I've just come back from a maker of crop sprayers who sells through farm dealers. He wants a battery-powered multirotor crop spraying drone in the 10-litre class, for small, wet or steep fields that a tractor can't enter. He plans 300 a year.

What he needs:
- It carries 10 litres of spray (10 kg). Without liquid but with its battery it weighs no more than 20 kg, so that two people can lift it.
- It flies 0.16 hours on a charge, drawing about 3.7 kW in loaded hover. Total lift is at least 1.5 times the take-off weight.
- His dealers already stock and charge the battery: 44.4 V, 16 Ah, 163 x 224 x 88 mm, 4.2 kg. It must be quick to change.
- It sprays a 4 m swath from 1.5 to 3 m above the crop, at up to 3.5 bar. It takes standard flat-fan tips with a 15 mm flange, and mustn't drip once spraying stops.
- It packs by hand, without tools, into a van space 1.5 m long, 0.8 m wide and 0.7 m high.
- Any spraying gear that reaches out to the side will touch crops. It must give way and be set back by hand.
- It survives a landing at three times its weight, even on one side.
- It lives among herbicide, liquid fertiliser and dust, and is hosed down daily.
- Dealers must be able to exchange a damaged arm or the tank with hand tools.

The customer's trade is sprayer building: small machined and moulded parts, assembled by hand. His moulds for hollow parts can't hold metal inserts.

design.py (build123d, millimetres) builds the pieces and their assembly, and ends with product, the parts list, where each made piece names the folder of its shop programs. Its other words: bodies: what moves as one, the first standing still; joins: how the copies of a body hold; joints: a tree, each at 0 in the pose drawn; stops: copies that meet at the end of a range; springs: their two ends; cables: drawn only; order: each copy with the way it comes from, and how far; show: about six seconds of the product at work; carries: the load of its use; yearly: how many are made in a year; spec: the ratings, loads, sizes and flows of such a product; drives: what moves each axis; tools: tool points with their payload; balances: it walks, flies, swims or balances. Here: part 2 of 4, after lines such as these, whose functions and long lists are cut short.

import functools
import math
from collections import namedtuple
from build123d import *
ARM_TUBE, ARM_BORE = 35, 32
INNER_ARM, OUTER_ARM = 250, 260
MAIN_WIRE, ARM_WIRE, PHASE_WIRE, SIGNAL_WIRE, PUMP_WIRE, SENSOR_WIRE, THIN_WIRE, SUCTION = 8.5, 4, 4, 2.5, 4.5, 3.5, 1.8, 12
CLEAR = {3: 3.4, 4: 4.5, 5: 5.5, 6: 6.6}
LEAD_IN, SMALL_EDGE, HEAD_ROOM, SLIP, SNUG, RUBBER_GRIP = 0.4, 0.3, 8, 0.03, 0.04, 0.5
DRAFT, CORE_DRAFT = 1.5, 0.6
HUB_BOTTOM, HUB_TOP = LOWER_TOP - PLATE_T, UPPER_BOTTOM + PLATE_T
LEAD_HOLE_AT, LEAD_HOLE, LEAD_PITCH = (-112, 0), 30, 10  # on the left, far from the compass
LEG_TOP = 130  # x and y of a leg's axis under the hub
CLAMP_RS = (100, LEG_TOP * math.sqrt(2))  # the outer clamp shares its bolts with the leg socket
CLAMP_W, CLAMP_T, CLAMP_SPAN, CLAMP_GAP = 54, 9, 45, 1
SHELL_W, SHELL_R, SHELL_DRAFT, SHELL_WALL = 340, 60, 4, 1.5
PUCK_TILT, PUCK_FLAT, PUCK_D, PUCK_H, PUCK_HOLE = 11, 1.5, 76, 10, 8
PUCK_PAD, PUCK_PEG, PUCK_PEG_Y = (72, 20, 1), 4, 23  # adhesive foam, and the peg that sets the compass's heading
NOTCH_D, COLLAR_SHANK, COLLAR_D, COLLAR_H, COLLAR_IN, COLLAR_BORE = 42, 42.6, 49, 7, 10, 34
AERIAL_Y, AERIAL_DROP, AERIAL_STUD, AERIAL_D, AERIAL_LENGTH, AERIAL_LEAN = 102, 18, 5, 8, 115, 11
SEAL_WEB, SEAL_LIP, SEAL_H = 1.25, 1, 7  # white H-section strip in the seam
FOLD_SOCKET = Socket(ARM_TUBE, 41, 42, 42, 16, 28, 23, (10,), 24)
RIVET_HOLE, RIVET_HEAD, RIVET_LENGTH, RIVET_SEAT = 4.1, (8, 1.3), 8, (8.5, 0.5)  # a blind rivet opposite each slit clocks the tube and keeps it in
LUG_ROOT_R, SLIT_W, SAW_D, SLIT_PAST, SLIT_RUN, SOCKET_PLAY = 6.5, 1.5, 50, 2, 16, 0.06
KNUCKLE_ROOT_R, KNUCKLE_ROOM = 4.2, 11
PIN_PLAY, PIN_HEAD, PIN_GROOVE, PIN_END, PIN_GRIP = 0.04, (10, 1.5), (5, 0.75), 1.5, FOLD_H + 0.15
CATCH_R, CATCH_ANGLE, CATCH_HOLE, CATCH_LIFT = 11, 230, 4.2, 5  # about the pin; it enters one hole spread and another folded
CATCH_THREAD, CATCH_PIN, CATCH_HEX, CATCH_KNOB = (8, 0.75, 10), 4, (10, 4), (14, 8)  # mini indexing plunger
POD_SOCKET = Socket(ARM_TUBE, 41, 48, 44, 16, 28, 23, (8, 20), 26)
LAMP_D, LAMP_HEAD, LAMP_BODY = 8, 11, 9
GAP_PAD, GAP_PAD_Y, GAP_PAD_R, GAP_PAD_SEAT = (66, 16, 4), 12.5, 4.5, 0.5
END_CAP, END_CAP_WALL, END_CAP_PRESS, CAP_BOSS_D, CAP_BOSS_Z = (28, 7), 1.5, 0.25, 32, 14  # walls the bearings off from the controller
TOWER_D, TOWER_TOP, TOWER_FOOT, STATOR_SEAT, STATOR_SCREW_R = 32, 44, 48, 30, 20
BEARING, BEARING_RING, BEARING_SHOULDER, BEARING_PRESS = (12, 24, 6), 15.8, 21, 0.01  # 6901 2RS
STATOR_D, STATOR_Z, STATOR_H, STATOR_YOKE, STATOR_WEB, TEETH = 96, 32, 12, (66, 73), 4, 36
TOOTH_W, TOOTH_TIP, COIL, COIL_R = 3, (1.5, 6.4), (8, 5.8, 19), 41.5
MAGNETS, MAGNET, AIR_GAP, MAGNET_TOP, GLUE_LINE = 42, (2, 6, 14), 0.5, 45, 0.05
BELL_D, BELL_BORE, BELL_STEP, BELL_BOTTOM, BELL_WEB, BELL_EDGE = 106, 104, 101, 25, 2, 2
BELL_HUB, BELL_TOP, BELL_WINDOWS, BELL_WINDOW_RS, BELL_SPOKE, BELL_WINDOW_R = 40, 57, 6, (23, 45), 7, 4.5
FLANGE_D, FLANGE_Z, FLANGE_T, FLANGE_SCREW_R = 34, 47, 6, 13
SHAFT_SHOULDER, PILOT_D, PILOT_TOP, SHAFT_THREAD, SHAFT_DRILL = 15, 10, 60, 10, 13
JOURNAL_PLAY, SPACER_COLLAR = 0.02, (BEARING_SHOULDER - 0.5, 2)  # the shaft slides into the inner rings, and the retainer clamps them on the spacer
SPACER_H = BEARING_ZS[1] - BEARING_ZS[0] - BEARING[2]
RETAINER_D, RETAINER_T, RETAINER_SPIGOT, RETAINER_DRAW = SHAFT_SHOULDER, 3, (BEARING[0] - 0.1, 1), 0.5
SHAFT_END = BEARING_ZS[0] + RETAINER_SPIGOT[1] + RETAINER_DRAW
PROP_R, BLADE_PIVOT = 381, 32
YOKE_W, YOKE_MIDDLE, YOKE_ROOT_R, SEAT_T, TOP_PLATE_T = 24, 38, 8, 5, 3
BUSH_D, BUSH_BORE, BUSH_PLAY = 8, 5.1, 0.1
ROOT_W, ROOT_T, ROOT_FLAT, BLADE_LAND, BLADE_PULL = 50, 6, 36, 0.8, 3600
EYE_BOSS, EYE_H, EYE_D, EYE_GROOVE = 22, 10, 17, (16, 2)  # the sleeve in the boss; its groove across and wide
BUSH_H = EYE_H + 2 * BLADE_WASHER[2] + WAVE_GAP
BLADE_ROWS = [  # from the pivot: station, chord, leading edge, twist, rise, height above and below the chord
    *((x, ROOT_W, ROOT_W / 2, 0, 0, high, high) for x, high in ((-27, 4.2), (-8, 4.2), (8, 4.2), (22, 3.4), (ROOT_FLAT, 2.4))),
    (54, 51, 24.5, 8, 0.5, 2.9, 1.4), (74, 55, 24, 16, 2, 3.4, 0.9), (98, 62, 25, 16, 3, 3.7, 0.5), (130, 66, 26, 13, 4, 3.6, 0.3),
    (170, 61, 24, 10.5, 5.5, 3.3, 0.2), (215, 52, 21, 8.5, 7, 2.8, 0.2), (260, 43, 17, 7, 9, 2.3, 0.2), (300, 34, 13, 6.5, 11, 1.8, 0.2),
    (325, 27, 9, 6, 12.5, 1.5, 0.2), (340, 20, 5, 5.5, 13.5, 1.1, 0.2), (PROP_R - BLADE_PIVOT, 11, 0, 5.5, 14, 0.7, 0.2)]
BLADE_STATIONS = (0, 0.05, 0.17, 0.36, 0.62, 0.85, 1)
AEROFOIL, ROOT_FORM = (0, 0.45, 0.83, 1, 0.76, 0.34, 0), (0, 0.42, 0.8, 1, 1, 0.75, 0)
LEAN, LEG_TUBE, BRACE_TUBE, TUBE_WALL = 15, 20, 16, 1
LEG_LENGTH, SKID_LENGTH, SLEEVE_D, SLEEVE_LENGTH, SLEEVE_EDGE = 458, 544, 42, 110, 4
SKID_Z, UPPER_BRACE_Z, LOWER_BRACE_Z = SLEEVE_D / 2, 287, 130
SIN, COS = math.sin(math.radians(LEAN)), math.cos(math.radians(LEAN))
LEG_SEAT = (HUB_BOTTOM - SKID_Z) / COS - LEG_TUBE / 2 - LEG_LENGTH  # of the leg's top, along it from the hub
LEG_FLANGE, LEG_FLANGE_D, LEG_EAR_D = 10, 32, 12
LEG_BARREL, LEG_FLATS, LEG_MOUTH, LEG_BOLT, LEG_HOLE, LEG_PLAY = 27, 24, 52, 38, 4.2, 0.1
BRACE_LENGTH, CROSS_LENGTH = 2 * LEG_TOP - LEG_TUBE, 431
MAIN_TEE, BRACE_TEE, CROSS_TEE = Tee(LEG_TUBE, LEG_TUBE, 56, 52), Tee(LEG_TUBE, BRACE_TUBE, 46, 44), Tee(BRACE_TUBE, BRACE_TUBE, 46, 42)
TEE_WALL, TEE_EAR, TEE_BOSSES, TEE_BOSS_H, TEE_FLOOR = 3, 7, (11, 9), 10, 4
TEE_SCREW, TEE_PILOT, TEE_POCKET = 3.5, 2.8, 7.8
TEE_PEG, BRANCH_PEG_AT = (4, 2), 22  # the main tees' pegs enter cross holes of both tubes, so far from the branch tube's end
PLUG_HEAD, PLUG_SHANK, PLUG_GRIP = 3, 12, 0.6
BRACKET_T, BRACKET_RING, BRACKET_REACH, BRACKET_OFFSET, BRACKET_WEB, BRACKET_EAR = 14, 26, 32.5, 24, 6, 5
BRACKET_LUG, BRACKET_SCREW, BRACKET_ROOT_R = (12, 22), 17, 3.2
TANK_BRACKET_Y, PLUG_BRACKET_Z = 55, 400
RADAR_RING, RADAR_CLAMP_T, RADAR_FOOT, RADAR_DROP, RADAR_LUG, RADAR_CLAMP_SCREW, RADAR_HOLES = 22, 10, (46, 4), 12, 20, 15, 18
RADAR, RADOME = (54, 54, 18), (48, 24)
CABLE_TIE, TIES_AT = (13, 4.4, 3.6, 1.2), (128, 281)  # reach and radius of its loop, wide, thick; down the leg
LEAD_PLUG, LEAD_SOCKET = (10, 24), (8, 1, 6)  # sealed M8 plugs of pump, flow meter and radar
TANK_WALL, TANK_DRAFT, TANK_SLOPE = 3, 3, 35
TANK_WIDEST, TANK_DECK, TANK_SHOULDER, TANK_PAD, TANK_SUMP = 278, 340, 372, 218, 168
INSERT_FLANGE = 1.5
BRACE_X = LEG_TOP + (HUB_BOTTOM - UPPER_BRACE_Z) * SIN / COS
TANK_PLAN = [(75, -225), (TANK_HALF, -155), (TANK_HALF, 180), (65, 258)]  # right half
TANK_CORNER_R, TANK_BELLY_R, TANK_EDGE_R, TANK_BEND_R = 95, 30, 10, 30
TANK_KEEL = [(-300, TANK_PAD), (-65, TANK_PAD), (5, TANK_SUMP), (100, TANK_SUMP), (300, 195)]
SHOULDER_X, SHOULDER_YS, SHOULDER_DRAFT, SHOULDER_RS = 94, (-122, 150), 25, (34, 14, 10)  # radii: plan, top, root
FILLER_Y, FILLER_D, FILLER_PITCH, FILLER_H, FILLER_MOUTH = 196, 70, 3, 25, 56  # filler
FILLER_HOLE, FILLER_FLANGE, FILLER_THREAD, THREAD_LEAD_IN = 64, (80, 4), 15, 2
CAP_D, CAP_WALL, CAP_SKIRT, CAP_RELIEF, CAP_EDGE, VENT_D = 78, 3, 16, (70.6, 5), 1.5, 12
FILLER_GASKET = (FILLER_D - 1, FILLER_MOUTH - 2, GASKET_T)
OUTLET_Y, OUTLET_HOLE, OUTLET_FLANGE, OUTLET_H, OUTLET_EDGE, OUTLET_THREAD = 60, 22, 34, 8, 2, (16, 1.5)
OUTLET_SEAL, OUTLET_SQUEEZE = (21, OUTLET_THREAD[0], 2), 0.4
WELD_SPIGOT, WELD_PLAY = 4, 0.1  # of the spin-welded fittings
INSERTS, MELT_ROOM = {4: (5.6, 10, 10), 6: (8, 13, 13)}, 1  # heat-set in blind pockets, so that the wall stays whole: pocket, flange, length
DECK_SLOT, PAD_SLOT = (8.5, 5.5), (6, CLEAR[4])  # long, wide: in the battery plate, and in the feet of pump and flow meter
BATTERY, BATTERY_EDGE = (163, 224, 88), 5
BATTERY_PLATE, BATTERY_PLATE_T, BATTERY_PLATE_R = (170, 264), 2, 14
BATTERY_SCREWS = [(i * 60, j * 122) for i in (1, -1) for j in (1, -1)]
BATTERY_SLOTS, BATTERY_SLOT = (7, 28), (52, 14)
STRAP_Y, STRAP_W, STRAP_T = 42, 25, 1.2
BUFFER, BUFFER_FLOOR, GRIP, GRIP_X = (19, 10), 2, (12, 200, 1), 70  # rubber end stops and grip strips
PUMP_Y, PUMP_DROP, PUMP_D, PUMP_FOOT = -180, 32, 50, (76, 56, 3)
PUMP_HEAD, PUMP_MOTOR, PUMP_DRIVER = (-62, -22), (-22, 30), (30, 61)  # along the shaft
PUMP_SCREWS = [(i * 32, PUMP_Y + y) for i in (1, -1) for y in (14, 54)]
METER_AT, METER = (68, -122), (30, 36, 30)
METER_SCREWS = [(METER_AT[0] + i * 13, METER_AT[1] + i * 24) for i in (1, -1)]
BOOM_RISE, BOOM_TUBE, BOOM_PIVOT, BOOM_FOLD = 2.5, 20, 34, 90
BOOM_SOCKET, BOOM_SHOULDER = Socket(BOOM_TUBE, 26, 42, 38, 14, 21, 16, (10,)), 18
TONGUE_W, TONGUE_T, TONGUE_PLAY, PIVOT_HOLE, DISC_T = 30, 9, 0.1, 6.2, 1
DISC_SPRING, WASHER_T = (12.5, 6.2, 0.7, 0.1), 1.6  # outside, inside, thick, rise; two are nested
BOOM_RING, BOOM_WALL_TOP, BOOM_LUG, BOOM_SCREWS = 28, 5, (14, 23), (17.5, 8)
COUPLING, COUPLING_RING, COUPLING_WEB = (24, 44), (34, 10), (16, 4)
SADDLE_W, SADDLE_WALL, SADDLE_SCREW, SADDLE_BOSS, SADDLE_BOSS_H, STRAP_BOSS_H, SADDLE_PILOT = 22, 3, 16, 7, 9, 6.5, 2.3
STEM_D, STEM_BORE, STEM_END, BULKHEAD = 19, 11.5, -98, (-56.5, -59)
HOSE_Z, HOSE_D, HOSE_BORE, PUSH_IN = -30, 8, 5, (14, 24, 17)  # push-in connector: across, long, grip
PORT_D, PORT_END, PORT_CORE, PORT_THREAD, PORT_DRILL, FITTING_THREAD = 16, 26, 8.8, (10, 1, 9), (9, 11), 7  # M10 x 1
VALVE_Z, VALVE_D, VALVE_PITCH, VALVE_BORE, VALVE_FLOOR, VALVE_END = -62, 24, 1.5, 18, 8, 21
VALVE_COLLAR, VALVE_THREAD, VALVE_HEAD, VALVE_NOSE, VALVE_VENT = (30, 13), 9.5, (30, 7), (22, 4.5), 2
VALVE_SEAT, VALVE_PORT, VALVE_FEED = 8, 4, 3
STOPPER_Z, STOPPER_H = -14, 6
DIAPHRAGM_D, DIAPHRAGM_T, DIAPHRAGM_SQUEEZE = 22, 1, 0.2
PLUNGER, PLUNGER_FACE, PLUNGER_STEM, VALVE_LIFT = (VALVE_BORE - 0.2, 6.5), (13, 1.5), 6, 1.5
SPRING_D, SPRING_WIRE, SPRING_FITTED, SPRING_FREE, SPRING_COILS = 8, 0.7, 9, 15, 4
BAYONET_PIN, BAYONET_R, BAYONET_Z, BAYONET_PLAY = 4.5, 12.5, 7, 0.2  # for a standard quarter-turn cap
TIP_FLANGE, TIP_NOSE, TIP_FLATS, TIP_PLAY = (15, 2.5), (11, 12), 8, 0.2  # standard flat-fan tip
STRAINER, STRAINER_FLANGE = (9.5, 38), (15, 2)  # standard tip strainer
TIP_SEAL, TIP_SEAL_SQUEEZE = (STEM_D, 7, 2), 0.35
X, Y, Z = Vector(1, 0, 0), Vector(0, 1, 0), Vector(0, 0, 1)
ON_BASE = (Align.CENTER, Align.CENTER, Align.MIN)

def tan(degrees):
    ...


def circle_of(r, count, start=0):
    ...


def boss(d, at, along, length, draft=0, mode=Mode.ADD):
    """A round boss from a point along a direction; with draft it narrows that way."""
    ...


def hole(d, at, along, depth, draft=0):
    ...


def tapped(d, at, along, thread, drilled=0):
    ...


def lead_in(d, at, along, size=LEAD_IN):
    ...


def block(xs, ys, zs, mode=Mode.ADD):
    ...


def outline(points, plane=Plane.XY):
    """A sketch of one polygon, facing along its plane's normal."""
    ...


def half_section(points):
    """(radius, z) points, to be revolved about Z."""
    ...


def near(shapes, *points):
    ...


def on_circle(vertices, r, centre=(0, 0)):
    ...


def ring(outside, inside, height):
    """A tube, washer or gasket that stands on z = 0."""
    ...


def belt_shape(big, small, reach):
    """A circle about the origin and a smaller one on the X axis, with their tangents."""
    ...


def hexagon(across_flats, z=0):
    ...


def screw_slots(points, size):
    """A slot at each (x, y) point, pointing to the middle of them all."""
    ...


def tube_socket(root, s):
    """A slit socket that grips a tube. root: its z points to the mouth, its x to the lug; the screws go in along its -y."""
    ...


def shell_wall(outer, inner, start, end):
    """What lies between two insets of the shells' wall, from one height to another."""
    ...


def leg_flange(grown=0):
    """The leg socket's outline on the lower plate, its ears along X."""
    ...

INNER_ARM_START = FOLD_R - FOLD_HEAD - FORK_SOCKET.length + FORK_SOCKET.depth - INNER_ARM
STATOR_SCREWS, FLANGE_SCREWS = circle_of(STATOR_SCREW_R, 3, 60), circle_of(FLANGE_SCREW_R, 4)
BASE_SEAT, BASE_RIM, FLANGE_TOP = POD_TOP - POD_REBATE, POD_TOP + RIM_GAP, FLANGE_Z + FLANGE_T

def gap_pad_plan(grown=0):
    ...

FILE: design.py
def shaft_profiles():
    """The shaft's outside from its lower end to the flange's top, and from the pilot's end."""
    r, low = (BEARING[0] - JOURNAL_PLAY) / 2, SHAFT_END
    journal = [(r - LEAD_IN, low), (r, low + LEAD_IN), (r, TOWER_TOP), (SHAFT_SHOULDER / 2, TOWER_TOP), (SHAFT_SHOULDER / 2, FLANGE_Z), (FLANGE_D / 2, FLANGE_Z),
               (FLANGE_D / 2, FLANGE_TOP)]
    r = (PILOT_D - SLIP) / 2
    return journal, [(r - LEAD_IN, PILOT_TOP), (r, PILOT_TOP - LEAD_IN), (r, FLANGE_TOP)]


def make_rotor_shaft():
    journal, pilot = shaft_profiles()
    with BuildPart() as part:
        revolve(half_section([(0, SHAFT_END), *journal, *pilot[::-1], (0, PILOT_TOP)]))
        tapped(5, (0, 0, SHAFT_END), Z, SHAFT_THREAD, SHAFT_DRILL)
        for at in FLANGE_SCREWS:
            tapped(4, (*at, FLANGE_Z), Z, FLANGE_T)
    return part.part


def make_bearing_spacer():
    """Lies between the inner rings; its collar keeps it in line until the shaft comes."""
    with BuildPart() as part:
        boss(SHAFT_SHOULDER, (0, 0, 0), Z, SPACER_H)
        boss(SPACER_COLLAR[0], (0, 0, (SPACER_H - SPACER_COLLAR[1]) / 2), Z, SPACER_COLLAR[1])
        hole(BEARING[0] + 0.2, (0, 0, 0), Z, SPACER_H)
    return part.part


def make_retainer():
    """Its spigot enters the lower inner ring, on z = 0; it draws both rings and the spacer against the shaft's shoulder, and takes the thrust."""
    with BuildPart() as part:
        boss(RETAINER_SPIGOT[0], (0, 0, 0), Z, RETAINER_SPIGOT[1])
        chamfer(part.edges().group_by(Axis.Z)[-1], SMALL_EDGE)
        boss(RETAINER_D, (0, 0, 0), -Z, RETAINER_T)
        hole(CLEAR[5], (0, 0, -RETAINER_T), Z, 2 * RETAINER_T)
    return part.part


def bell_profiles():
    """The bell's inside from its mouth, and its outside from the hub."""
    web = FLANGE_TOP + BELL_WEB
    inside = [(BELL_BORE / 2 + SMALL_EDGE, BELL_BOTTOM), (BELL_BORE / 2, BELL_BOTTOM + SMALL_EDGE), (BELL_BORE / 2, MAGNET_TOP), (BELL_STEP / 2, MAGNET_TOP),
              (BELL_STEP / 2, FLANGE_TOP), (PILOT_D / 2, FLANGE_TOP)]
    outside = [(BELL_HUB / 2 - SMALL_EDGE, BELL_TOP), (BELL_HUB / 2, BELL_TOP - SMALL_EDGE), (BELL_HUB / 2, web), (BELL_D / 2 - BELL_EDGE, web),
               (BELL_D / 2, web - BELL_EDGE), (BELL_D / 2, BELL_BOTTOM + SMALL_EDGE), (BELL_D / 2 - SMALL_EDGE, BELL_BOTTOM)]
    return inside, outside


def make_rotor_bell():
    inside, outside = bell_profiles()
    with BuildPart() as part:
        revolve(half_section([*inside, (PILOT_D / 2, BELL_TOP), *outside]))
        with BuildSketch(Plane.XY.offset(FLANGE_TOP)) as windows:  # cooling air leaves between the spokes
            Circle(BELL_WINDOW_RS[1])
            Circle(BELL_WINDOW_RS[0], mode=Mode.SUBTRACT)
            with PolarLocations(BELL_D / 4, BELL_WINDOWS):
                Rectangle(BELL_D / 2, BELL_SPOKE, mode=Mode.SUBTRACT)
            fillet(windows.vertices(), BELL_WINDOW_R)
        extrude(amount=BELL_WEB, mode=Mode.SUBTRACT)
        for at in FLANGE_SCREWS:
            hole(CLEAR[4], (*at, FLANGE_TOP), Z, BELL_TOP - FLANGE_TOP)
    return part.part


# ================================================================ propeller
BLADE_PIVOTS, POST_SCREWS, SEAT_SCREWS = circle_of(BLADE_PIVOT, 2), FLANGE_SCREWS[1::2], FLANGE_SCREWS[::2]
COUNTERSINK = 9.2  # for ISO 10642 M4


def yoke():
    with BuildSketch() as sketch:
        SlotCenterToCenter(2 * BLADE_PIVOT, YOKE_W)
        Circle(YOKE_MIDDLE / 2)
        fillet(on_circle(sketch.vertices(), YOKE_MIDDLE / 2), YOKE_ROOT_R)
    return sketch.sketch


def make_propeller_seat():
    with BuildPart() as part:
        extrude(yoke(), SEAT_T)
        hole(PILOT_D, (0, 0), Z, SEAT_T)
        for at in FLANGE_SCREWS:
            hole(CLEAR[4], at, Z, SEAT_T)
        for at in SEAT_SCREWS:
            lead_in(CLEAR[4], (*at, SEAT_T), -Z, (COUNTERSINK - CLEAR[4]) / 2)
        for at in BLADE_PIVOTS:
            tapped(5, at, Z, SEAT_T)
    return part.part


def make_propeller_plate():
    with BuildPart() as part:
        extrude(yoke(), TOP_PLATE_T)
        hole(PILOT_D, (0, 0), Z, TOP_PLATE_T)
        for at in POST_SCREWS:
            hole(CLEAR[4], at, Z, TOP_PLATE_T)
        for at in BLADE_PIVOTS:
            hole(BUSH_BORE, at, Z, TOP_PLATE_T)
    return part.part


def make_blade_bush():
    """A blade's pivot, and the post that spaces the plates and stops the blades."""
    with BuildPart() as part:
        boss(BUSH_D - BUSH_PLAY, (0, 0, 0), Z, BUSH_H)
        chamfer(part.edges().filter_by(GeomType.CIRCLE), SMALL_EDGE)
        hole(BUSH_BORE, (0, 0, 0), Z, BUSH_H)
    return part.part


def blade_section(x, chord, lead, twist, rise, above, below):
    blend = min(twist / 15, 1) if x < 100 else 1
    form = [a * blend + r * (1 - blend) for a, r in zip(AEROFOIL, ROOT_FORM)]
    ys = [lead - s * chord for s in BLADE_STATIONS]
    upper, lower = ([(y, rise + y * tan(twist) + way * (BLADE_LAND / 2 + high * f)) for y, f in zip(ys, form)] for way, high in ((1, above), (-1, below)))
    with BuildSketch(Plane.YZ.offset(x)) as sketch:
        with BuildLine():
            Spline(*upper)
            Line(upper[-1], lower[-1])
            Spline(*lower)
            Line(lower[0], upper[0])
        make_face()
    return sketch.sketch


@functools.cache
def blade_body():
    with BuildPart() as part:
        loft([blade_section(*row) for row in BLADE_ROWS])
    return part.part


def root_end():
    """All that lies behind the blade's round root."""
    with BuildPart() as part:
        block((-ROOT_W, 0), (-ROOT_W, ROOT_W), (-ROOT_T, ROOT_T))
        for way in (Z, -Z):
            hole(ROOT_W + 1, (0, 0, 0), way, ROOT_T, 6)
        block((-ROOT_W, -ROOT_W / 2), (-ROOT_W, ROOT_W), (-ROOT_T, ROOT_T))  # a flat for the gate
    return part.part


def make_blade_sleeve():
    """Moulded into the blade's root, where its groove keys it; it turns on the bush and spreads the pull."""
    bore, r, half, (floor, groove) = (BUSH_D + BUSH_PLAY) / 2, EYE_D / 2, EYE_H / 2, (size / 2 for size in EYE_GROOVE)
    with BuildPart() as part:
        revolve(half_section([(bore, -half), (r, -half), (r, -groove), (floor, -groove), (floor, groove), (r, groove), (r, half), (bore, half)]))
    return part.part


def make_left_blade():
    """For the anticlockwise rotors."""
    with BuildPart() as part:
        add(blade_body())
        add(root_end(), mode=Mode.SUBTRACT)
        for side in (1, -1):
            block((-ROOT_W, ROOT_FLAT), (-ROOT_W, ROOT_W), (side * ROOT_T / 2, side * ROOT_T), Mode.SUBTRACT)
            boss(EYE_BOSS, Z * side * ROOT_T / 2, Z * side, (EYE_H - ROOT_T) / 2, 5)
            hole(EYE_D, Z * side * EYE_GROOVE[1] / 2, Z * side, EYE_H)
        hole(EYE_GROOVE[0], (0, 0, -EYE_H), Z, 2 * EYE_H)
    return part.part


def make_right_blade():
    """For the clockwise rotors."""
    with BuildPart() as part:
        add(mirror(make_left_blade(), Plane.XZ, mode=Mode.PRIVATE))
    return part.part


# ================================================================ landing gear
LEG_DOWN = Vector(SIN, 0, -COS)
LEG_SOCKET_SCREWS = circle_of(CLAMP_SPAN / 2, 2, 135)


def make_leg_socket():
    """Right front and left rear; origin on the leg's axis under the lower plate."""
    with BuildPart() as part:
        extrude(Rot(0, 0, 135) * leg_flange(), 2 * LEG_FLANGE, -Z)
        split(bisect_by=Plane(LEG_DOWN * LEG_FLANGE, z_dir=LEG_DOWN), keep=Keep.BOTTOM)
        with BuildSketch(Plane(LEG_DOWN * LEG_FLANGE, Y, LEG_DOWN)):
            Circle(LEG_BARREL / 2)
            Rectangle(LEG_FLATS, LEG_BARREL + 1, mode=Mode.INTERSECT)
        extrude(amount=LEG_MOUTH - LEG_FLANGE)
        hole(LEG_TUBE + LEG_PLAY, LEG_DOWN * LEG_MOUTH, -LEG_DOWN, LEG_MOUTH - LEG_SEAT)
        lead_in(LEG_TUBE + LEG_PLAY, LEG_DOWN * LEG_MOUTH, -LEG_DOWN)
        hole(LEG_HOLE, LEG_DOWN * LEG_BOLT - Y * LEG_BARREL, Y, 2 * LEG_BARREL)
        for at in LEG_SOCKET_SCREWS:
            tapped(4, at, -Z, 2 * LEG_FLANGE)
    return part.part


def make_mirrored_leg_socket():
    with BuildPart() as part:
        add(mirror(make_leg_socket(), Plane.XZ, mode=Mode.PRIVATE))
    return part.part


def tube(d, length):
    return ring(d, d - 2 * TUBE_WALL, length)


LEG_PEGS_AT = [(HUB_BOTTOM - UPPER_BRACE_Z) / COS - LEG_SEAT, LEG_LENGTH - BRANCH_PEG_AT]
SKID_PEGS_AT = [SKID_LENGTH / 2 + end * LEG_TOP for end in (1, -1)]
BRACE_PEGS_AT = [BRANCH_PEG_AT, BRACE_LENGTH - BRANCH_PEG_AT]


def peg_holes(stations):
    for at in stations:
        hole(LEG_HOLE, (-LEG_TUBE, 0, at), X, 2 * LEG_TUBE)


def make_leg():
    with BuildPart() as part:
        add(tube(LEG_TUBE, LEG_LENGTH))
        hole(LEG_HOLE, (0, -LEG_TUBE, LEG_BOLT - LEG_SEAT), Y, 2 * LEG_TUBE)
        peg_holes(LEG_PEGS_AT)
    return part.part


def make_skid():
    with BuildPart() as part:
        add(tube(LEG_TUBE, SKID_LENGTH))
        peg_holes(SKID_PEGS_AT)
    return part.part


def make_upper_brace():
    with BuildPart() as part:
        add(tube(LEG_TUBE, BRACE_LENGTH))
        peg_holes(BRACE_PEGS_AT)
    return part.part


def make_lower_brace():
    return tube(BRACE_TUBE, BRACE_LENGTH)


def make_cross_tube():
    return tube(BRACE_TUBE, CROSS_LENGTH)


def make_skid_sleeve():
    """Foam, stretched over the skid's end."""
    with BuildPart() as part:
        boss(SLEEVE_D, (0, 0, 0), Z, SLEEVE_LENGTH)
        fillet(part.edges().filter_by(GeomType.CIRCLE), SLEEVE_EDGE)
        hole(LEG_TUBE - 0.5, (0, 0, 0), Z, SLEEVE_LENGTH)
    return part.part


def tee_screws(t):
    return [(side * (t.branch / 2 + TEE_EAR), t.run / 2 + TEE_EAR) for side in (1, -1)]


def tee_half(t):
    """Half of a tee clamp: the run along X, the branch along +Y. Each half's screw cuts its thread in the other."""
    gap, big = CLAMP_GAP / 2, t.run + 2 * TEE_WALL
    with BuildPart() as part:
        boss(big, (-t.length / 2, 0, 0), X, t.length)
        boss(t.branch + 2 * TEE_WALL - 0.4, (0, 0, 0), Y, t.reach)
        for (x, y), d in zip(tee_screws(t), TEE_BOSSES):
            extrude(outline([(0, 0), (math.copysign(t.length / 2, x), 0), (math.copysign(t.length / 2, x), y), (0, t.reach)]), TEE_WALL)
            boss(d, (x, y, 0), Z, TEE_BOSS_H, DRAFT)
        with BuildSketch(Plane.XY.offset(gap)):
            with Locations((0, t.reach)):
                Rectangle(t.length, t.reach + big, align=(Align.CENTER, Align.MAX))
        extrude(amount=big, taper=DRAFT, mode=Mode.INTERSECT)
        hole(t.run, (-t.length, 0, 0), X, 2 * t.length)
        hole(t.branch, (0, t.run / 4, 0), Y, t.reach)
        head, pilot = tee_screws(t)
        hole(TEE_PILOT, pilot, Z, big)
        hole(TEE_SCREW + 0.3, head, Z, big)
        hole(TEE_POCKET, (*head, big), -Z, big - TEE_FLOOR, CORE_DRAFT)
    return part.part


def make_main_tee():
    """Its pegs carry the tank's weight into the leg and keep the skid on, whatever the clamp's friction."""
    with BuildPart() as part:
        add(tee_half(MAIN_TEE))
        for y in (0, MAIN_TEE.run / 2 + BRANCH_PEG_AT):
            boss(TEE_PEG[0], (0, y, LEG_TUBE / 2), -Z, TEE_PEG[1], DRAFT)
    return part.part


def make_brace_tee():
    return tee_half(BRACE_TEE)


def make_cross_tee():
    return tee_half(CROSS_TEE)


def make_radar_clamp():
    """A slit collar for the cross tube, which lies along Z; the radar hangs under its foot."""
    lug = BRACKET_LUG[0]
    with BuildPart() as part:
        with BuildSketch() as sketch:
            Circle(RADAR_RING / 2)
            Rectangle(lug, RADAR_LUG, align=(Align.CENTER, Align.MIN))
            with Locations((0, -RADAR_DROP)):
                Rectangle(*RADAR_FOOT, align=(Align.CENTER, Align.MIN))
            fillet([v for v in on_circle(sketch.vertices(), RADAR_RING / 2) if abs(v.Y) > 1], BRACKET_ROOT_R)
            Circle(BRACE_TUBE / 2, mode=Mode.SUBTRACT)
            Rectangle(SLIT_W, RADAR_LUG, align=(Align.CENTER, Align.MIN), mode=Mode.SUBTRACT)
        extrude(amount=RADAR_CLAMP_T / 2, both=True)
        hole(CLEAR[4], (0, RADAR_CLAMP_SCREW, 0), -X, lug)
        tapped(4, (0, RADAR_CLAMP_SCREW, 0), X, lug)
        for side in (1, -1):
            hole(CLEAR[3], (side * RADAR_HOLES, -RADAR_DROP, 0), Y, RADAR_FOOT[1])
    return part.part


def make_tube_bracket():
    """Clamps a 20 tube along Z; its ear, facing +x, carries the tank or the main socket."""
    inner, web, (lug, reach) = BRACKET_REACH - BRACKET_EAR, BRACKET_WEB / 2, BRACKET_LUG
    top = BRACKET_OFFSET + BRACKET_T / 2
    with BuildPart() as part:
        with BuildSketch() as sketch:
            Circle(BRACKET_RING / 2)
            add(outline([(0, -web), (BRACKET_REACH, -web), (BRACKET_REACH, top), (inner, top), (inner, web), (0, web)]))
            Rectangle(lug, reach, align=(Align.CENTER, Align.MAX))
            fillet(on_circle(sketch.vertices(), BRACKET_RING / 2) + near(sketch.vertices(), (inner, web)), BRACKET_ROOT_R)
            fillet(near(sketch.vertices(), (BRACKET_REACH, -web)), BRACKET_WEB)
            Circle(LEG_TUBE / 2, mode=Mode.SUBTRACT)
            Rectangle(SLIT_W, reach, align=(Align.CENTER, Align.MAX), mode=Mode.SUBTRACT)
        extrude(amount=BRACKET_T / 2, both=True)
        hole(CLEAR[6], (inner, BRACKET_OFFSET, 0), X, BRACKET_EAR)
        hole(CLEAR[4], (0, -BRACKET_SCREW, 0), -X, lug)
        tapped(4, (0, -BRACKET_SCREW, 0), X, lug)
    return part.part


# ================================================================ tank, in the drone's frame
def wall_frame(side, y):
    """The upper brace's axis, with x square to the tank's side wall."""
    inward = Vector(-side, 0, -tan(TANK_DRAFT)).normalized()
    return Plane((side * BRACE_X, y, UPPER_BRACE_Z), inward, Y * side).location


BRACKET_FACE = Plane((BRACKET_REACH, BRACKET_OFFSET, 0), Y, X).location
TANK_BRACKETS = [wall_frame(side, y) for side in (1, -1) for y in (TANK_BRACKET_Y, -TANK_BRACKET_Y)]
SIDE_INSERTS = [at * BRACKET_FACE * Pos(0, 0, INSERT_FLANGE) * Rot(180, 0, 0) for at in TANK_BRACKETS]
DECK_INSERTS = [Pos(x, y, TANK_DECK) for x, y in BATTERY_SCREWS]
PAD_INSERTS = [Pos(x, y, TANK_PAD) * Rot(180, 0, 0) for x, y in PUMP_SCREWS + METER_SCREWS]


def tank_top():
    """All under the deck and its two shoulders, between which the battery lies."""
    corner, top, root = SHOULDER_RS
    with BuildPart() as part:
        block((-400, 400), (-400, 400), (0, TANK_DECK))
        with BuildSketch(Plane.XY.offset(TANK_DECK)):
            with Locations(*[(side * (SHOULDER_X + 100), sum(SHOULDER_YS) / 2) for side in (1, -1)]):
                RectangleRounded(200, SHOULDER_YS[1] - SHOULDER_YS[0], corner)
        extrude(amount=TANK_SHOULDER - TANK_DECK, taper=SHOULDER_DRAFT)
        fillet(part.edges().group_by(Axis.Z)[-1], top)
        fillet([e for e in part.edges().filter_by_position(Axis.Z, TANK_DECK, TANK_DECK) if max(abs(e.center().X), abs(e.center().Y)) < 399], root)
    return part.part


def tank_bottom():
    """All above the keel line: a pad for the pump, then down to the sump."""
    with BuildPart() as part:
        with BuildSketch(Plane.YZ) as sketch:
            add(outline([*TANK_KEEL, (300, 400), (-300, 400)]))
            fillet(near(sketch.vertices(), *TANK_KEEL[1:-1]), TANK_BEND_R)
        extrude(amount=300, both=True)
    return part.part


def creases(part):
    """The edges at which two faces meet at an angle."""
    faces = {}
    for face in part.faces():
        for edge in face.edges():
            faces.setdefault(edge, []).append(face)
    return [e for e, f in faces.items() if len(f) == 2 and f[0].normal_at(e @ 0.5).dot(f[1].normal_at(e @ 0.5)) < 0.99]


@functools.cache
def tank_body():
    with BuildPart() as part:
        with BuildSketch(Plane.XY.offset(TANK_WIDEST)) as plan:
            add(outline([*TANK_PLAN, *[(-x, y) for x, y in TANK_PLAN[::-1]]]))
            fillet(plan.vertices(), TANK_CORNER_R)
        extrude(plan.sketch, TANK_SHOULDER - TANK_WIDEST + 10, taper=TANK_DRAFT)
        extrude(plan.sketch, TANK_SUMP - TANK_WIDEST - 5, taper=TANK_SLOPE)
        fillet(part.edges().filter_by_position(Axis.Z, TANK_WIDEST, TANK_WIDEST), TANK_BELLY_R)
        add(tank_top(), mode=Mode.INTERSECT)
        add(tank_bottom(), mode=Mode.INTERSECT)
        fillet(creases(part.part), TANK_EDGE_R)
    return part.part


TANK_INSERTS = [(6, at) for at in SIDE_INSERTS] + [(4, at) for at in DECK_INSERTS + PAD_INSERTS]


def tank_holes():
    """(diameter, start, direction, depth) of the two openings that are cut after moulding."""
    return [(OUTLET_HOLE, (0, OUTLET_Y, TANK_SUMP - 1), Z, TANK_WALL + 3), (FILLER_HOLE, (0, FILLER_Y, TANK_DECK + 1), -Z, TANK_WALL + 3)]


def insert_boss(d):
    """The wall as it closes round the pin of an insert's pocket, whose mouth lies on z = 0."""
    pocket, _, length = INSERTS[d]
    with BuildPart() as part:
        boss(pocket + 2 * TANK_WALL, (0, 0, -TANK_WALL / 2), -Z, length + MELT_ROOM + TANK_WALL / 2)
        fillet(part.edges().group_by(Axis.Z)[0], TANK_WALL)
    return part.part


def make_tank():
    with BuildPart() as part:
        add(tank_body())
        add(tank_body().solid().offset_3d([], -TANK_WALL), mode=Mode.SUBTRACT)
        add([at * insert_boss(d) for d, at in TANK_INSERTS])
        for d, at in TANK_INSERTS:
            hole(INSERTS[d][0], at.position, -at.z_axis.direction, INSERTS[d][2] + MELT_ROOM)
        for drilled in tank_holes():
            hole(*drilled)
    return part.part


def make_filler_neck():
    """Spin-welded into the deck, on z = 0."""
    with BuildPart() as part:
        boss(FILLER_D, (0, 0, 0), Z, FILLER_H)
        chamfer(part.edges().group_by(Axis.Z)[-1], THREAD_LEAD_IN)
        boss(FILLER_FLANGE[0], (0, 0, 0), Z, FILLER_FLANGE[1])
        boss(FILLER_HOLE - WELD_PLAY, (0, 0, 0), -Z, WELD_SPIGOT)
        hole(FILLER_MOUTH, (0, 0, -WELD_SPIGOT), Z, FILLER_H + WELD_SPIGOT)
    return part.part


def make_filler_cap():
    """Knurled. Its inner top face is z = 0; the gasket lies in the thread's relief."""
    with BuildPart() as part:
        boss(CAP_D, (0, 0, -CAP_SKIRT), Z, CAP_SKIRT + CAP_WALL)
        chamfer(part.edges().filter_by(GeomType.CIRCLE), CAP_EDGE)
        hole(FILLER_D, (0, 0, 0), -Z, CAP_SKIRT)
        hole(CAP_RELIEF[0], (0, 0, 0), -Z, CAP_RELIEF[1])
        hole(VENT_D, (0, 0, 0), Z, CAP_WALL)
    return part.part


def make_filler_gasket():
    return ring(*FILLER_GASKET)


def make_outlet_boss():
    """Spin-welded under the sump, on z = 0."""
    with BuildPart() as part:
        boss(OUTLET_FLANGE, (0, 0, 0), -Z, OUTLET_H)
        chamfer(part.edges().group_by(Axis.Z)[0], OUTLET_EDGE)
        boss(OUTLET_HOLE - WELD_PLAY, (0, 0, 0), Z, WELD_SPIGOT)
        hole(OUTLET_THREAD[0], (0, 0, -OUTLET_H), Z, OUTLET_H + WELD_SPIGOT)
    return part.part


def make_outlet_seal():
    return ring(*OUTLET_SEAL)


def make_battery_plate():
    with BuildPart() as part:
        with BuildSketch():
            RectangleRounded(*BATTERY_PLATE, BATTERY_PLATE_R)
            with GridLocations(BATTERY_PLATE[0] / 2 - 10, BATTERY_SLOTS[1], 2, BATTERY_SLOTS[0]):
                SlotOverall(*BATTERY_SLOT, mode=Mode.SUBTRACT)
            with GridLocations(BATTERY[0] + 20, 2 * STRAP_Y, 2, 2):  # notches keep the straps in place
                RectangleRounded(20, STRAP_W + 8, 3.5, mode=Mode.SUBTRACT)
            add(screw_slots(BATTERY_SCREWS, DECK_SLOT), mode=Mode.SUBTRACT)
        extrude(amount=BATTERY_PLATE_T)
    return part.part


# ================================================================ boom
BOOM_ROOT = Plane((BOOM_SHOULDER, 0, 0), Y, X)
SHELF_TOP, BOOM_WALL = -TONGUE_T / 2 - DISC_T, BOOM_PIVOT - TONGUE_W / 2 - TONGUE_PLAY
BOOM_CLAMP_SCREWS = [(-BOOM_SCREWS[0], side * BOOM_SCREWS[1]) for side in (1, -1)]


def make_boom_bracket():
    """Clamps the upper brace along Y; the boom turns on its shelf and stops against its wall."""
    bottom, end, (lug, reach) = -BOOM_RING / 2, BOOM_PIVOT + TONGUE_W / 2, BOOM_LUG
    with BuildPart() as part:
        with BuildSketch(Plane.XZ) as sketch:
            Circle(BOOM_RING / 2)
            add(outline([(0, bottom), (end, bottom), (end, SHELF_TOP), (BOOM_WALL, SHELF_TOP), (BOOM_WALL, BOOM_WALL_TOP), (0, BOOM_WALL_TOP)]))
            Rectangle(reach, lug, align=(Align.MAX, Align.CENTER))
            fillet([v for v in on_circle(sketch.vertices(), BOOM_RING / 2) if v.Y > bottom + 1], KNUCKLE_ROOT_R)
            Circle(LEG_TUBE / 2, mode=Mode.SUBTRACT)
            Rectangle(reach, SLIT_W, align=(Align.MAX, Align.CENTER), mode=Mode.SUBTRACT)
        extrude(amount=TONGUE_W / 2, both=True)
        fillet(part.edges().filter_by(Axis.Z).group_by(Axis.X)[-1], TONGUE_W / 2 - 1)
        hole(PIVOT_HOLE, (BOOM_PIVOT, 0, bottom), Z, BOOM_RING)
        for at in BOOM_CLAMP_SCREWS:
            hole(HEAD_ROOM, (*at, lug / 2), Z, BOOM_RING)
            hole(CLEAR[4], at, Z, lug)
            tapped(4, at, -Z, lug)
    return part.part


def make_boom_socket():
    """Origin on its pivot. The tongue's square corner stops it open, its side folded; it is turned over for the left."""
    half = TONGUE_W / 2
    with BuildPart() as part:
        with BuildSketch() as sketch:
            add(outline([(-half, -half), (BOOM_SHOULDER, -half), (BOOM_SHOULDER, half), (-half, half)]))
            fillet(near(sketch.vertices(), (-half, -half)), half)
        extrude(amount=TONGUE_T / 2, both=True)
        tube_socket(BOOM_ROOT, BOOM_SOCKET)
        hole(PIVOT_HOLE, (0, 0, -TONGUE_T), Z, 2 * TONGUE_T)
    return part.part


def make_friction_disc():
    return ring(TONGUE_W - 2, PIVOT_HOLE + 0.2, DISC_T)


def coupling_profiles():
    """Outside and inside of one half of the coupling, from its mouth."""
    end, bore = COUPLING[1] / 2, (BOOM_TUBE + 0.1) / 2
    (ring_d, ring_w), (way, web) = COUPLING_RING, COUPLING_WEB
    outside = [(COUPLING[0] / 2 - 0.5, end), (COUPLING[0] / 2, end - 0.5), (COUPLING[0] / 2, ring_w / 2), (ring_d / 2 - 1.5, ring_w / 2), (ring_d / 2, ring_w / 2 - 1.5)]
    return outside, [(bore + LEAD_IN, end), (bore, end - LEAD_IN), (bore, web / 2), (way / 2, web / 2)]


def make_boom_coupling():
    outside, inside = coupling_profiles()
    half = inside[::-1] + outside
    with BuildPart() as part:
        revolve(half_section(half + [(r, -z) for r, z in half[::-1]]))
    return part.part


# ================================================================ nozzle, about the boom's axis; +x outward
SADDLE_SCREWS = [(0, SADDLE_SCREW), (0, -SADDLE_SCREW)]
VALVE_FEED_Z, VALVE_MOUTH = VALVE_Z + (VALVE_SEAT + VALVE_BORE) / 4, VALVE_END + VALVE_COLLAR[1]

def saddle(way, boss_h):
    """Half of the clamp round the boom, above (1) or below (-1) it; its faces have draft along Y and Z."""
    half, r, far = SADDLE_W / 2, SADDLE_BOSS / 2, 1.5 * BOOM_TUBE
    fall = far * tan(DRAFT)
    with BuildPart() as part:
        with BuildSketch():
            add(outline([(r + 0.5, 0), (r, SADDLE_SCREW), (-r, SADDLE_SCREW), (-r - 0.5, 0), (-r, -SADDLE_SCREW), (r, -SADDLE_SCREW)]))
            with Locations(*SADDLE_SCREWS):
                Circle(r)
        extrude(amount=way * boss_h, taper=1)
        if way < 0:
            extrude(outline([(-far, 0), (far, 0), (far, fall - boss_h), (0, -boss_h), (-far, fall - boss_h)], Plane.YZ), half, both=True, mode=Mode.INTERSECT)
        boss(BOOM_TUBE + 2 * SADDLE_WALL, (-half, 0, 0), X, SADDLE_W)
        plan = [(half, 0), (half - fall, far), (fall - half, far), (-half, 0), (fall - half, -far), (half - fall, -far)]
        extrude(outline(plan, Plane.XY.offset(way * CLAMP_GAP / 2)), way * BOOM_TUBE, taper=DRAFT, mode=Mode.INTERSECT)
        hole(BOOM_TUBE, (-SADDLE_W, 0, 0), X, 2 * SADDLE_W)
    return part.part


def make_nozzle_strap():
    with BuildPart() as part:
        add(saddle(1, STRAP_BOSS_H))
        for at in SADDLE_SCREWS:
            hole(3.2, at, Z, BOOM_TUBE)
    return part.part


def make_nozzle_body(threaded=True):
    """Liquid comes in by a port, goes down the stem into the valve's ring, over its seat and out through the strainer in the lower stem."""
    valve = Vector(0, 0, VALVE_Z)
    with BuildPart() as part:
        boss(STEM_D, (0, 0, -BOOM_TUBE / 4), -Z, -STEM_END - BOOM_TUBE / 4)
        hole(BOOM_TUBE + 1, (-SADDLE_W, 0, 0), X, 2 * SADDLE_W)
        add(saddle(-1, SADDLE_BOSS_H))
        boss(PORT_D, (-PORT_END, 0, HOSE_Z), X, 2 * PORT_END)
        for way in (Y, -Y):
            boss(BAYONET_PIN, (0, 0, STEM_END + BAYONET_Z), way, BAYONET_R, CORE_DRAFT)
        boss(VALVE_D, valve - X * (VALVE_FLOOR - SADDLE_WALL), -X, VALVE_END - VALVE_FLOOR + SADDLE_WALL)
        boss(VALVE_D, valve - X * (VALVE_FLOOR - SADDLE_WALL), X, 1.5, 75)
        boss(VALVE_COLLAR[0], valve - X * (VALVE_END - 1), -X, VALVE_COLLAR[1] + 1)
        boss(VALVE_COLLAR[0], valve - X * (VALVE_END - 1), X, 4, 45)
        hole(VALVE_D - VALVE_PITCH, valve - X * VALVE_END, -X, VALVE_COLLAR[1])
        if threaded:
            hole(VALVE_D, valve - X * VALVE_MOUTH, X, VALVE_THREAD)
        hole(VALVE_BORE, valve - X * VALVE_END, X, VALVE_END - VALVE_FLOOR, CORE_DRAFT)
        boss(VALVE_SEAT, valve - X * VALVE_FLOOR, -X, VALVE_END - VALVE_FLOOR, CORE_DRAFT)
        hole(VALVE_PORT, valve - X * VALVE_END, X, VALVE_END, CORE_DRAFT)
        hole(VALVE_FEED, (-VALVE_FLOOR, 0, VALVE_FEED_Z), X, VALVE_FLOOR)
        hole(STEM_BORE, (0, 0, 0), -Z, STOPPER_H - STOPPER_Z)
        hole(STEM_BORE - 1, (0, 0, 0), -Z, -BULKHEAD[0], CORE_DRAFT)
        hole(STEM_BORE, (0, 0, STEM_END), Z, BULKHEAD[1] - STEM_END, CORE_DRAFT)
        hole(STRAINER_FLANGE[0] + TIP_PLAY, (0, 0, STEM_END), Z, STRAINER_FLANGE[1])
        for side in (1, -1):
            mouth = (side * PORT_END, 0, HOSE_Z)
            hole(PORT_CORE, mouth, X * -side, PORT_END - 1, CORE_DRAFT)
            if threaded:
                hole(PORT_DRILL[0], mouth, X * -side, PORT_DRILL[1])
                hole(PORT_THREAD[0], mouth, X * -side, PORT_THREAD[2])
        for at in SADDLE_SCREWS:
            hole(SADDLE_PILOT, at, -Z, SADDLE_BOSS_H - 2)
    return part.part


def make_stopper():
    """Welded into the top of the stem."""
    with BuildPart() as part:
        boss(STEM_BORE, (0, 0, 0), -Z, STOPPER_H)
        chamfer(part.edges().group_by(Axis.Z)[0], LEAD_IN)
    return part.part


PLUNGER_Z = DIAPHRAGM_T - DIAPHRAGM_SQUEEZE / 2
VALVE_ROOM, VALVE_NECK = PLUNGER_Z + PLUNGER[1] + SPRING_FITTED, VALVE_COLLAR[1] + 2 * VALVE_PITCH
VALVE_CAP_NOSE, VALVE_CAP_TOP = DIAPHRAGM_T - DIAPHRAGM_SQUEEZE, VALVE_NECK + VALVE_HEAD[1]


def make_valve_cap():
    """z = 0 on the diaphragm's seat. Its nose squeezes the diaphragm's rim, its floor seats the spring, its head is knurled."""
    with BuildPart() as part:
        boss(VALVE_HEAD[0], (0, 0, VALVE_NECK), Z, VALVE_HEAD[1])
        chamfer(part.edges().filter_by(GeomType.CIRCLE), 1)
        boss(VALVE_D, (0, 0, VALVE_NOSE[1]), Z, VALVE_NECK - VALVE_NOSE[1])
        chamfer(part.edges().group_by(Axis.Z)[0], (VALVE_D - VALVE_NOSE[0]) / 2)
        boss(VALVE_NOSE[0], (0, 0, VALVE_CAP_NOSE), Z, VALVE_NOSE[1])
        hole(VALVE_BORE, (0, 0, 0), Z, VALVE_ROOM)
        hole(VALVE_VENT, (0, 0, 0), Z, VALVE_CAP_TOP)
    return part.part


def make_diaphragm():
    return ring(DIAPHRAGM_D, 0, DIAPHRAGM_T)


def make_plunger():
    """Its face leaves the diaphragm a free ring; its rim runs in the cap, and its stem stops the lift."""
    with BuildPart() as part:
        boss(PLUNGER_FACE[0], (0, 0, 0), Z, PLUNGER_FACE[1])
        boss(PLUNGER[0], (0, 0, PLUNGER_FACE[1]), Z, PLUNGER[1] - PLUNGER_FACE[1])
        boss(PLUNGER_STEM, (0, 0, PLUNGER[1]), Z, SPRING_FITTED - VALVE_LIFT)
        chamfer(part.edges().group_by(Axis.Z)[-1], LEAD_IN)
    return part.part


def make_valve_spring():
    return ring(SPRING_D, SPRING_D - 2 * SPRING_WIRE, SPRING_FITTED)


def make_tip_seal():
    return ring(*TIP_SEAL)


# ================================================================ standard parts
CAP_HEADS = {3: (5.5, 3, 2.5), 4: (7, 4, 3), 5: (8.5, 5, 4), 6: (10, 6, 5)}  # across, high, key
BUTTON_HEADS = {3: (5.7, 1.65, 2), 4: (7.6, 2.2, 2.5), 5: (9.5, 2.75, 3), 6: (10.5, 3.3, 4)}
PAN_HEADS = {2.9: (5.5, 2.4, 2), 3.5: (6.65, 2.6, 2.5)}
LOCK_NUTS = {4: (7, 3.2, 5), 6: (10, 5.2, 7)}  # across flats, high, with the collar


@functools.cache
def screw(standard, d, length):
    with BuildPart() as part:
        if standard == "ISO4762":
            across, high, key = CAP_HEADS[d]
            boss(across, (0, 0, 0), Z, high)
        elif standard == "ISO10642":
            across, high, key = 2.24 * d, 0, BUTTON_HEADS[d][2]
            boss(across, (0, 0, 0), -Z, (across - d) / 2, 45)
        else:
            across, high, key = (PAN_HEADS if standard == "TAPPING" else BUTTON_HEADS)[d]
            revolve(half_section([(0, 0), (across / 2, 0), (across * 0.46, high * 0.4), (key * 0.62, high), (0, high)]))
        boss(d, (0, 0, 0), -Z, length)
        extrude(hexagon(key, high), -0.4 * d, mode=Mode.SUBTRACT)
    return part.part


@functools.cache
def nut(d, across, high, collar=0):
    with BuildPart() as part:
        extrude(hexagon(across), high)
        if collar:
            boss(across * 0.94, (0, 0, high), Z, collar - high)
        hole(d, (0, 0, 0), Z, high + collar)
    return part.part


def e_clip():
    with BuildPart() as part:
        add(ring(11, PIN_GROOVE[0], 0.7))
        block((0, 6), (-2.05, 2.05), (0, 0.7), Mode.SUBTRACT)
    return part.part


def cable_gland():
    with BuildPart() as part:
        boss(12, (0, 0, -8), Z, 14)
        extrude(hexagon(15), 3.5)
        revolve(half_section([(0, 5.5), (8.35, 5.5), (8.35, 16), (6, 22), (0, 22)]))
        hole(5, (0, 0, -8), Z, 30)
    return part.part


def grommet():
    """Grips each of the two main leads."""
    r = LEAD_HOLE / 2
    with BuildPart() as part:
        revolve(half_section([(0, -3), (r + 4, -3), (r + 4, 0), (r, 0), (r, SHELL_WALL), (r + 1.2, SHELL_WALL), (r - 1, SHELL_WALL + 3), (0, SHELL_WALL + 3)]))
        for side in (1, -1):
            hole(MAIN_WIRE, (0, side * LEAD_PITCH / 2, -3), Z, SHELL_WALL + 6)
    return part.part


def canopy_seal():
    """Takes the rims of both shells, from one arm's collar to the next on the +x side."""
    with BuildPart() as part:
        for side in (1, -1):
            for outer, inner, start, mode in ((-SEAL_LIP, SHELL_WALL + SEAL_LIP, 0, Mode.ADD), (0, SHELL_WALL, SEAL_WEB / 2, Mode.SUBTRACT)):
                add(shell_wall(outer, inner, side * start, side * SEAL_H / 2), mode=mode)
        extrude(outline([(0, 0), (SHELL_W, -SHELL_W), (SHELL_W, SHELL_W)]), SEAL_H, both=True, mode=Mode.INTERSECT)
        for side in (1, -1):
            hole(COLLAR_SHANK - RUBBER_GRIP, (0, 0, 0), Vector(1, side, 0).normalized(), SHELL_W)
    return part.part


def sleeve(way, flange, thick, shank, bore):
    """Keeps leads off the edges of a hole; its flange lies on z = 0. The silicone that pots the leads in it is not drawn"""
    with BuildPart() as part:
        boss(flange, (0, 0, 0), Z, thick)
        boss(way + RUBBER_GRIP, (0, 0, 0), -Z, shank)
        hole(bore, (0, 0, thick), -Z, shank + thick)
    return part.part


def end_cap():
    """A rubber-covered cup; its closed face lies on z = 0."""
    with BuildPart() as part:
        boss(END_CAP[0] + END_CAP_PRESS, (0, 0, 0), Z, END_CAP[1])
        hole(END_CAP[0] - 2 * END_CAP_WALL, (0, 0, END_CAP_WALL), Z, END_CAP[1])
    return part.part


def gap_pad():
    with BuildPart() as part:
        extrude(gap_pad_plan(), GAP_PAD[2])
    return part.part


def blind_rivet():
    """Swollen to fill its hole; the bulge behind the tube's wall is not drawn"""
    (across, high), shank = RIVET_HEAD, RIVET_HOLE / 2
    with BuildPart() as part:
        revolve(half_section([(0, -RIVET_LENGTH), (shank, -RIVET_LENGTH), (shank, 0), (across / 2, 0), (across / 2, high / 4), (shank, high), (1.2, high), (1.2, 0), (0, 0)]))
    return part.part


def disc_spring():
    """DIN 2093 A 12.5 as fitted, at 670 N; its outer edge lies on z = 0."""
    outside, inside, thick, rise = DISC_SPRING
    with BuildPart() as part:
        revolve(half_section([(outside / 2, 0), (outside / 2, thick), (inside / 2, thick + rise), (inside / 2, rise)]))
    return part.part


def cable_tie():
    """Round a leg, which lies along Z, and the cables on its +x side."""
    reach, loop, wide, thick = CABLE_TIE
    with BuildPart() as part:
        for grown, mode in ((thick, Mode.ADD), (0, Mode.SUBTRACT)):
            extrude(belt_shape(LEG_TUBE / 2 + grown, loop + grown, reach), wide / 2, both=True, mode=mode)
        block((-LEG_TUBE / 2 - 4, -LEG_TUBE / 2 - thick / 2), (-2.5, 2.5), (-2.5, 2.5))
    return part.part


def tank_insert(d):
    """Closed at its inner end. Its knurl stands 0.4 over the pocket and melts in; it is not drawn"""
    shank, flange, length = INSERTS[d]
    with BuildPart() as part:
        boss(flange, (0, 0, 0), Z, INSERT_FLANGE)
        boss(shank, (0, 0, 0), -Z, length)
        hole(d, (0, 0, INSERT_FLANGE), -Z, length)
    return part.part


def tube_plug():
    with BuildPart() as part:
        boss(LEG_TUBE, (0, 0, 0), Z, PLUG_HEAD)
        chamfer(part.edges().group_by(Axis.Z)[-1], 1.5)
        boss(LEG_TUBE - 2 * TUBE_WALL + PLUG_GRIP, (0, 0, 0), -Z, PLUG_SHANK)
        hole(LEG_TUBE - 6, (0, 0, 0), -Z, PLUG_SHANK)
    return part.part


# ================================================================ bought units
ARM_RIVET = FOLD_SOCKET.depth - FOLD_SOCKET.rivet  # from a tube's end


def arm_tube(length, *holes):
    """Carbon tube, bought cut and drilled; holes: (place along it, side). Its +y lies upward, its -x away from the hinge."""
    with BuildPart() as part:
        add(ring(ARM_TUBE, ARM_BORE, length))
        for at, side in holes:
            hole(RIVET_HOLE, (0, 0, at), side, ARM_TUBE)
    return part.part


def inner_arm():
    return arm_tube(INNER_ARM, (CLAMP_RS[0] - INNER_ARM_START, Y), (INNER_ARM - ARM_RIVET, -X))


def outer_arm():
    return arm_tube(OUTER_ARM, (ARM_RIVET, -X), (OUTER_ARM - POD_SOCKET.depth + POD_SOCKET.rivet, Y))


def stator_core():
    yoke_in, yoke_out = STATOR_YOKE
    with BuildPart() as part:
        with BuildSketch(Plane.XY.offset(STATOR_Z)):
            Circle(yoke_out / 2)
            with PolarLocations((STATOR_D + yoke_in) / 4, TEETH):
                Rectangle((STATOR_D - yoke_in) / 2, TOOTH_W)
            with PolarLocations((STATOR_D - TOOTH_TIP[0]) / 2, TEETH):
                Rectangle(*TOOTH_TIP)
            Circle(STATOR_D / 2, mode=Mode.INTERSECT)
        extrude(amount=STATOR_H)
        boss(yoke_in + 2, (0, 0, STATOR_SEAT), Z, STATOR_WEB)
        hole(yoke_in, (0, 0, STATOR_SEAT + STATOR_WEB), Z, STATOR_H)
        hole(TOWER_D, (0, 0, STATOR_SEAT), Z, STATOR_WEB)
        for at in STATOR_SCREWS:
            hole(CLEAR[3], (*at, STATOR_SEAT), Z, STATOR_WEB)
    return part.part


COIL_BOTTOM = STATOR_Z + (STATOR_H - COIL[2]) / 2


def stator_winding():
    """36 coils and the ring of their links, where the phase leads end."""
    with BuildPart() as part:
        with Locations((0, 0, STATOR_Z + STATOR_H / 2)):
            with PolarLocations(COIL_R, TEETH):
                Box(*COIL)
                Box(COIL[0], TOOTH_W, STATOR_H, mode=Mode.SUBTRACT)
        with Locations((0, 0, COIL_BOTTOM - 1.5)):
            add(ring(2 * COIL_R - 5, 54, 2.5))
    return part.part


def magnet_ring():
    inside = STATOR_D / 2 + AIR_GAP
    with BuildPart() as part:
        with BuildSketch(Plane.XY.offset(MAGNET_TOP)):
            Circle(BELL_BORE / 2 - GLUE_LINE)
            Circle(inside + MAGNET[0] - 0.1, mode=Mode.SUBTRACT)
            with PolarLocations(inside + MAGNET[0] / 2, MAGNETS):
                Rectangle(*MAGNET[:2])
        extrude(amount=-MAGNET[2])
    return part.part


CATCH_ROOM = (5.6, 1, 2)  # inside the plunger: across, the floor under the pin's collar, the collar's height


def catch_body():
    """z = 0 under its hexagon. Its spring is not drawn"""
    (d, _, length), (room, floor, collar) = CATCH_THREAD, CATCH_ROOM
    with BuildPart() as part:
        extrude(hexagon(CATCH_HEX[0]), CATCH_HEX[1])
        boss(d, (0, 0, 0), -Z, length)
        hole(CATCH_PIN + 0.1, (0, 0, -length), Z, length + CATCH_HEX[1])
        hole(room, (0, 0, floor - length), Z, collar + CATCH_LIFT)
    return part.part


def catch_pin():
    length, (room, floor, collar) = CATCH_THREAD[2], CATCH_ROOM
    with BuildPart() as part:
        boss(CATCH_KNOB[0], (0, 0, CATCH_HEX[1] + 0.5), Z, CATCH_KNOB[1])
        fillet(part.edges(), 2)
        boss(CATCH_PIN, (0, 0, -length - CATCH_LIFT), Z, CATCH_LIFT + length + CATCH_HEX[1] + 1)
        chamfer(part.edges().group_by(Axis.Z)[0], LEAD_IN)
        boss(room - 0.1, (0, 0, floor - length), Z, collar)
    return part.part


def status_lamp():
    with BuildPart() as part:
        boss(LAMP_HEAD, (0, 0, 0), Z, 3)
        fillet(part.edges().group_by(Axis.Z)[-1], 2.5)
        boss(LAMP_D - 2 * GLUE_LINE, (0, 0, 0), -Z, LAMP_BODY)
    return part.part


def case(size, edge=2):
    """A module's case, standing on z = 0."""
    with BuildPart() as part:
        Box(*size, align=ON_BASE)
        fillet(part.edges().filter_by(Axis.Z) + part.edges().group_by(Axis.Z)[-1], edge)
    return part.part


def plug_section(size, less=0):
    """Two bevelled corners key the plug."""
    with BuildSketch() as sketch:
        Rectangle(size[1] - less, size[2] - less)
        chamfer(sketch.vertices().group_by(Axis.X)[-1], 2)
    return sketch.sketch


def power_socket(size, nose, thread=0):
    """Along Z, its mouth at z = its length."""
    with BuildPart() as part:
        extrude(plug_section(size), size[0])
        extrude(Pos(0, 0, size[0]) * plug_section(size, 2), -nose, mode=Mode.SUBTRACT)
        if thread:
            hole(thread, (0, 0, 0), Z, 12)
    return part.part


def power_plug(size, nose):
    """z = 0 at the socket's mouth."""
    with BuildPart() as part:
        extrude(plug_section(size), size[0])
        extrude(plug_section(size, 2 - SNUG), -nose)
    return part.part


def puck():
    with BuildPart() as part:
        boss(PUCK_D, (0, 0, 0), Z, PUCK_H)
        fillet(part.edges().group_by(Axis.Z)[-1], 7)
        boss(PUCK_PEG, (0, PUCK_PEG_Y, 0), -Z, PUCK_PAD[2] + 2 * SHELL_WALL)
    return part.part


def aerial():
    """Its stud points to -z; the whip turns up at the elbow."""
    up = Y.rotate(Axis.X, AERIAL_LEAN + SHELL_DRAFT)
    with BuildPart() as part:
        boss(6, (0, 0, 0), -Z, AERIAL_STUD)
        boss(11, (0, 0, 0), Z, 17)
        boss(AERIAL_D + 2, (0, 0, 11), up, 40)
        boss(AERIAL_D, (0, 0, 11), up, AERIAL_LENGTH, 0.3)
    return part.part


RADAR_SCREWS = [(i * RADAR_HOLES, j * RADAR_HOLES) for i in (1, -1) for j in (1, -1)]
LEAD_SOCKETS = {name: Plane(at, z_dir=way).location for name, at, way in (
    ("Pump foot", (-PUMP_D / 2 - 1, sum(PUMP_DRIVER) / 2, 8), -X), ("Flow meter", (-METER[0] / 2 - 1, 9, -12), -X), ("Radar", (RADAR[0] / 2 + 1, 8, -RADAR[2] / 2), X))}


def lead_socket(unit):
    at = LEAD_SOCKETS[unit]
    boss(LEAD_SOCKET[0], at.position + at.z_axis.direction * LEAD_SOCKET[2], -at.z_axis.direction, 2 * LEAD_SOCKET[2])


def lead_plug():
    """Its nut, from z = 0, screws on the socket."""
    with BuildPart() as part:
        boss(LEAD_PLUG[0], (0, 0, 0), Z, LEAD_PLUG[1] / 2)
        boss(LEAD_PLUG[0] - 1, (0, 0, LEAD_PLUG[1] / 2), Z, LEAD_PLUG[1] / 2, 5)
        hole(LEAD_SOCKET[0], (0, 0, 0), Z, LEAD_SOCKET[2])
    return part.part


def radar():
    """Hangs from z = 0."""
    with BuildPart() as part:
        with BuildSketch():
            RectangleRounded(*RADAR[:2], 8)
        extrude(amount=-RADAR[2])
        with BuildSketch(Plane.XY.offset(-RADAR[2])):
            RectangleRounded(RADOME[0], RADOME[0], 10)
        extrude(amount=-RADOME[1], taper=5)
        lead_socket("Radar")
        for at in RADAR_SCREWS:
            hole(3, at, -Z, 10)
    return part.part


def battery():
    with BuildPart() as part:
        Box(*BATTERY, align=ON_BASE)
        fillet(part.edges().filter_by(Axis.Y), BATTERY_EDGE)
        block((-7, 27), (-BATTERY[1] / 2 - 14, 0), (53, 79))  # balance socket
    return part.part


def battery_buffer():
    """An end stop; the plate's screw lies sunk in it."""
    with BuildPart() as part:
        boss(BUFFER[0], (0, 0, 0), Z, BUFFER[1])
        fillet(part.edges().group_by(Axis.Z)[-1], 2)
        hole(CLEAR[4], (0, 0, 0), Z, BUFFER_FLOOR)
        hole(HEAD_ROOM, (0, 0, BUFFER_FLOOR), Z, BUFFER[1])
    return part.part
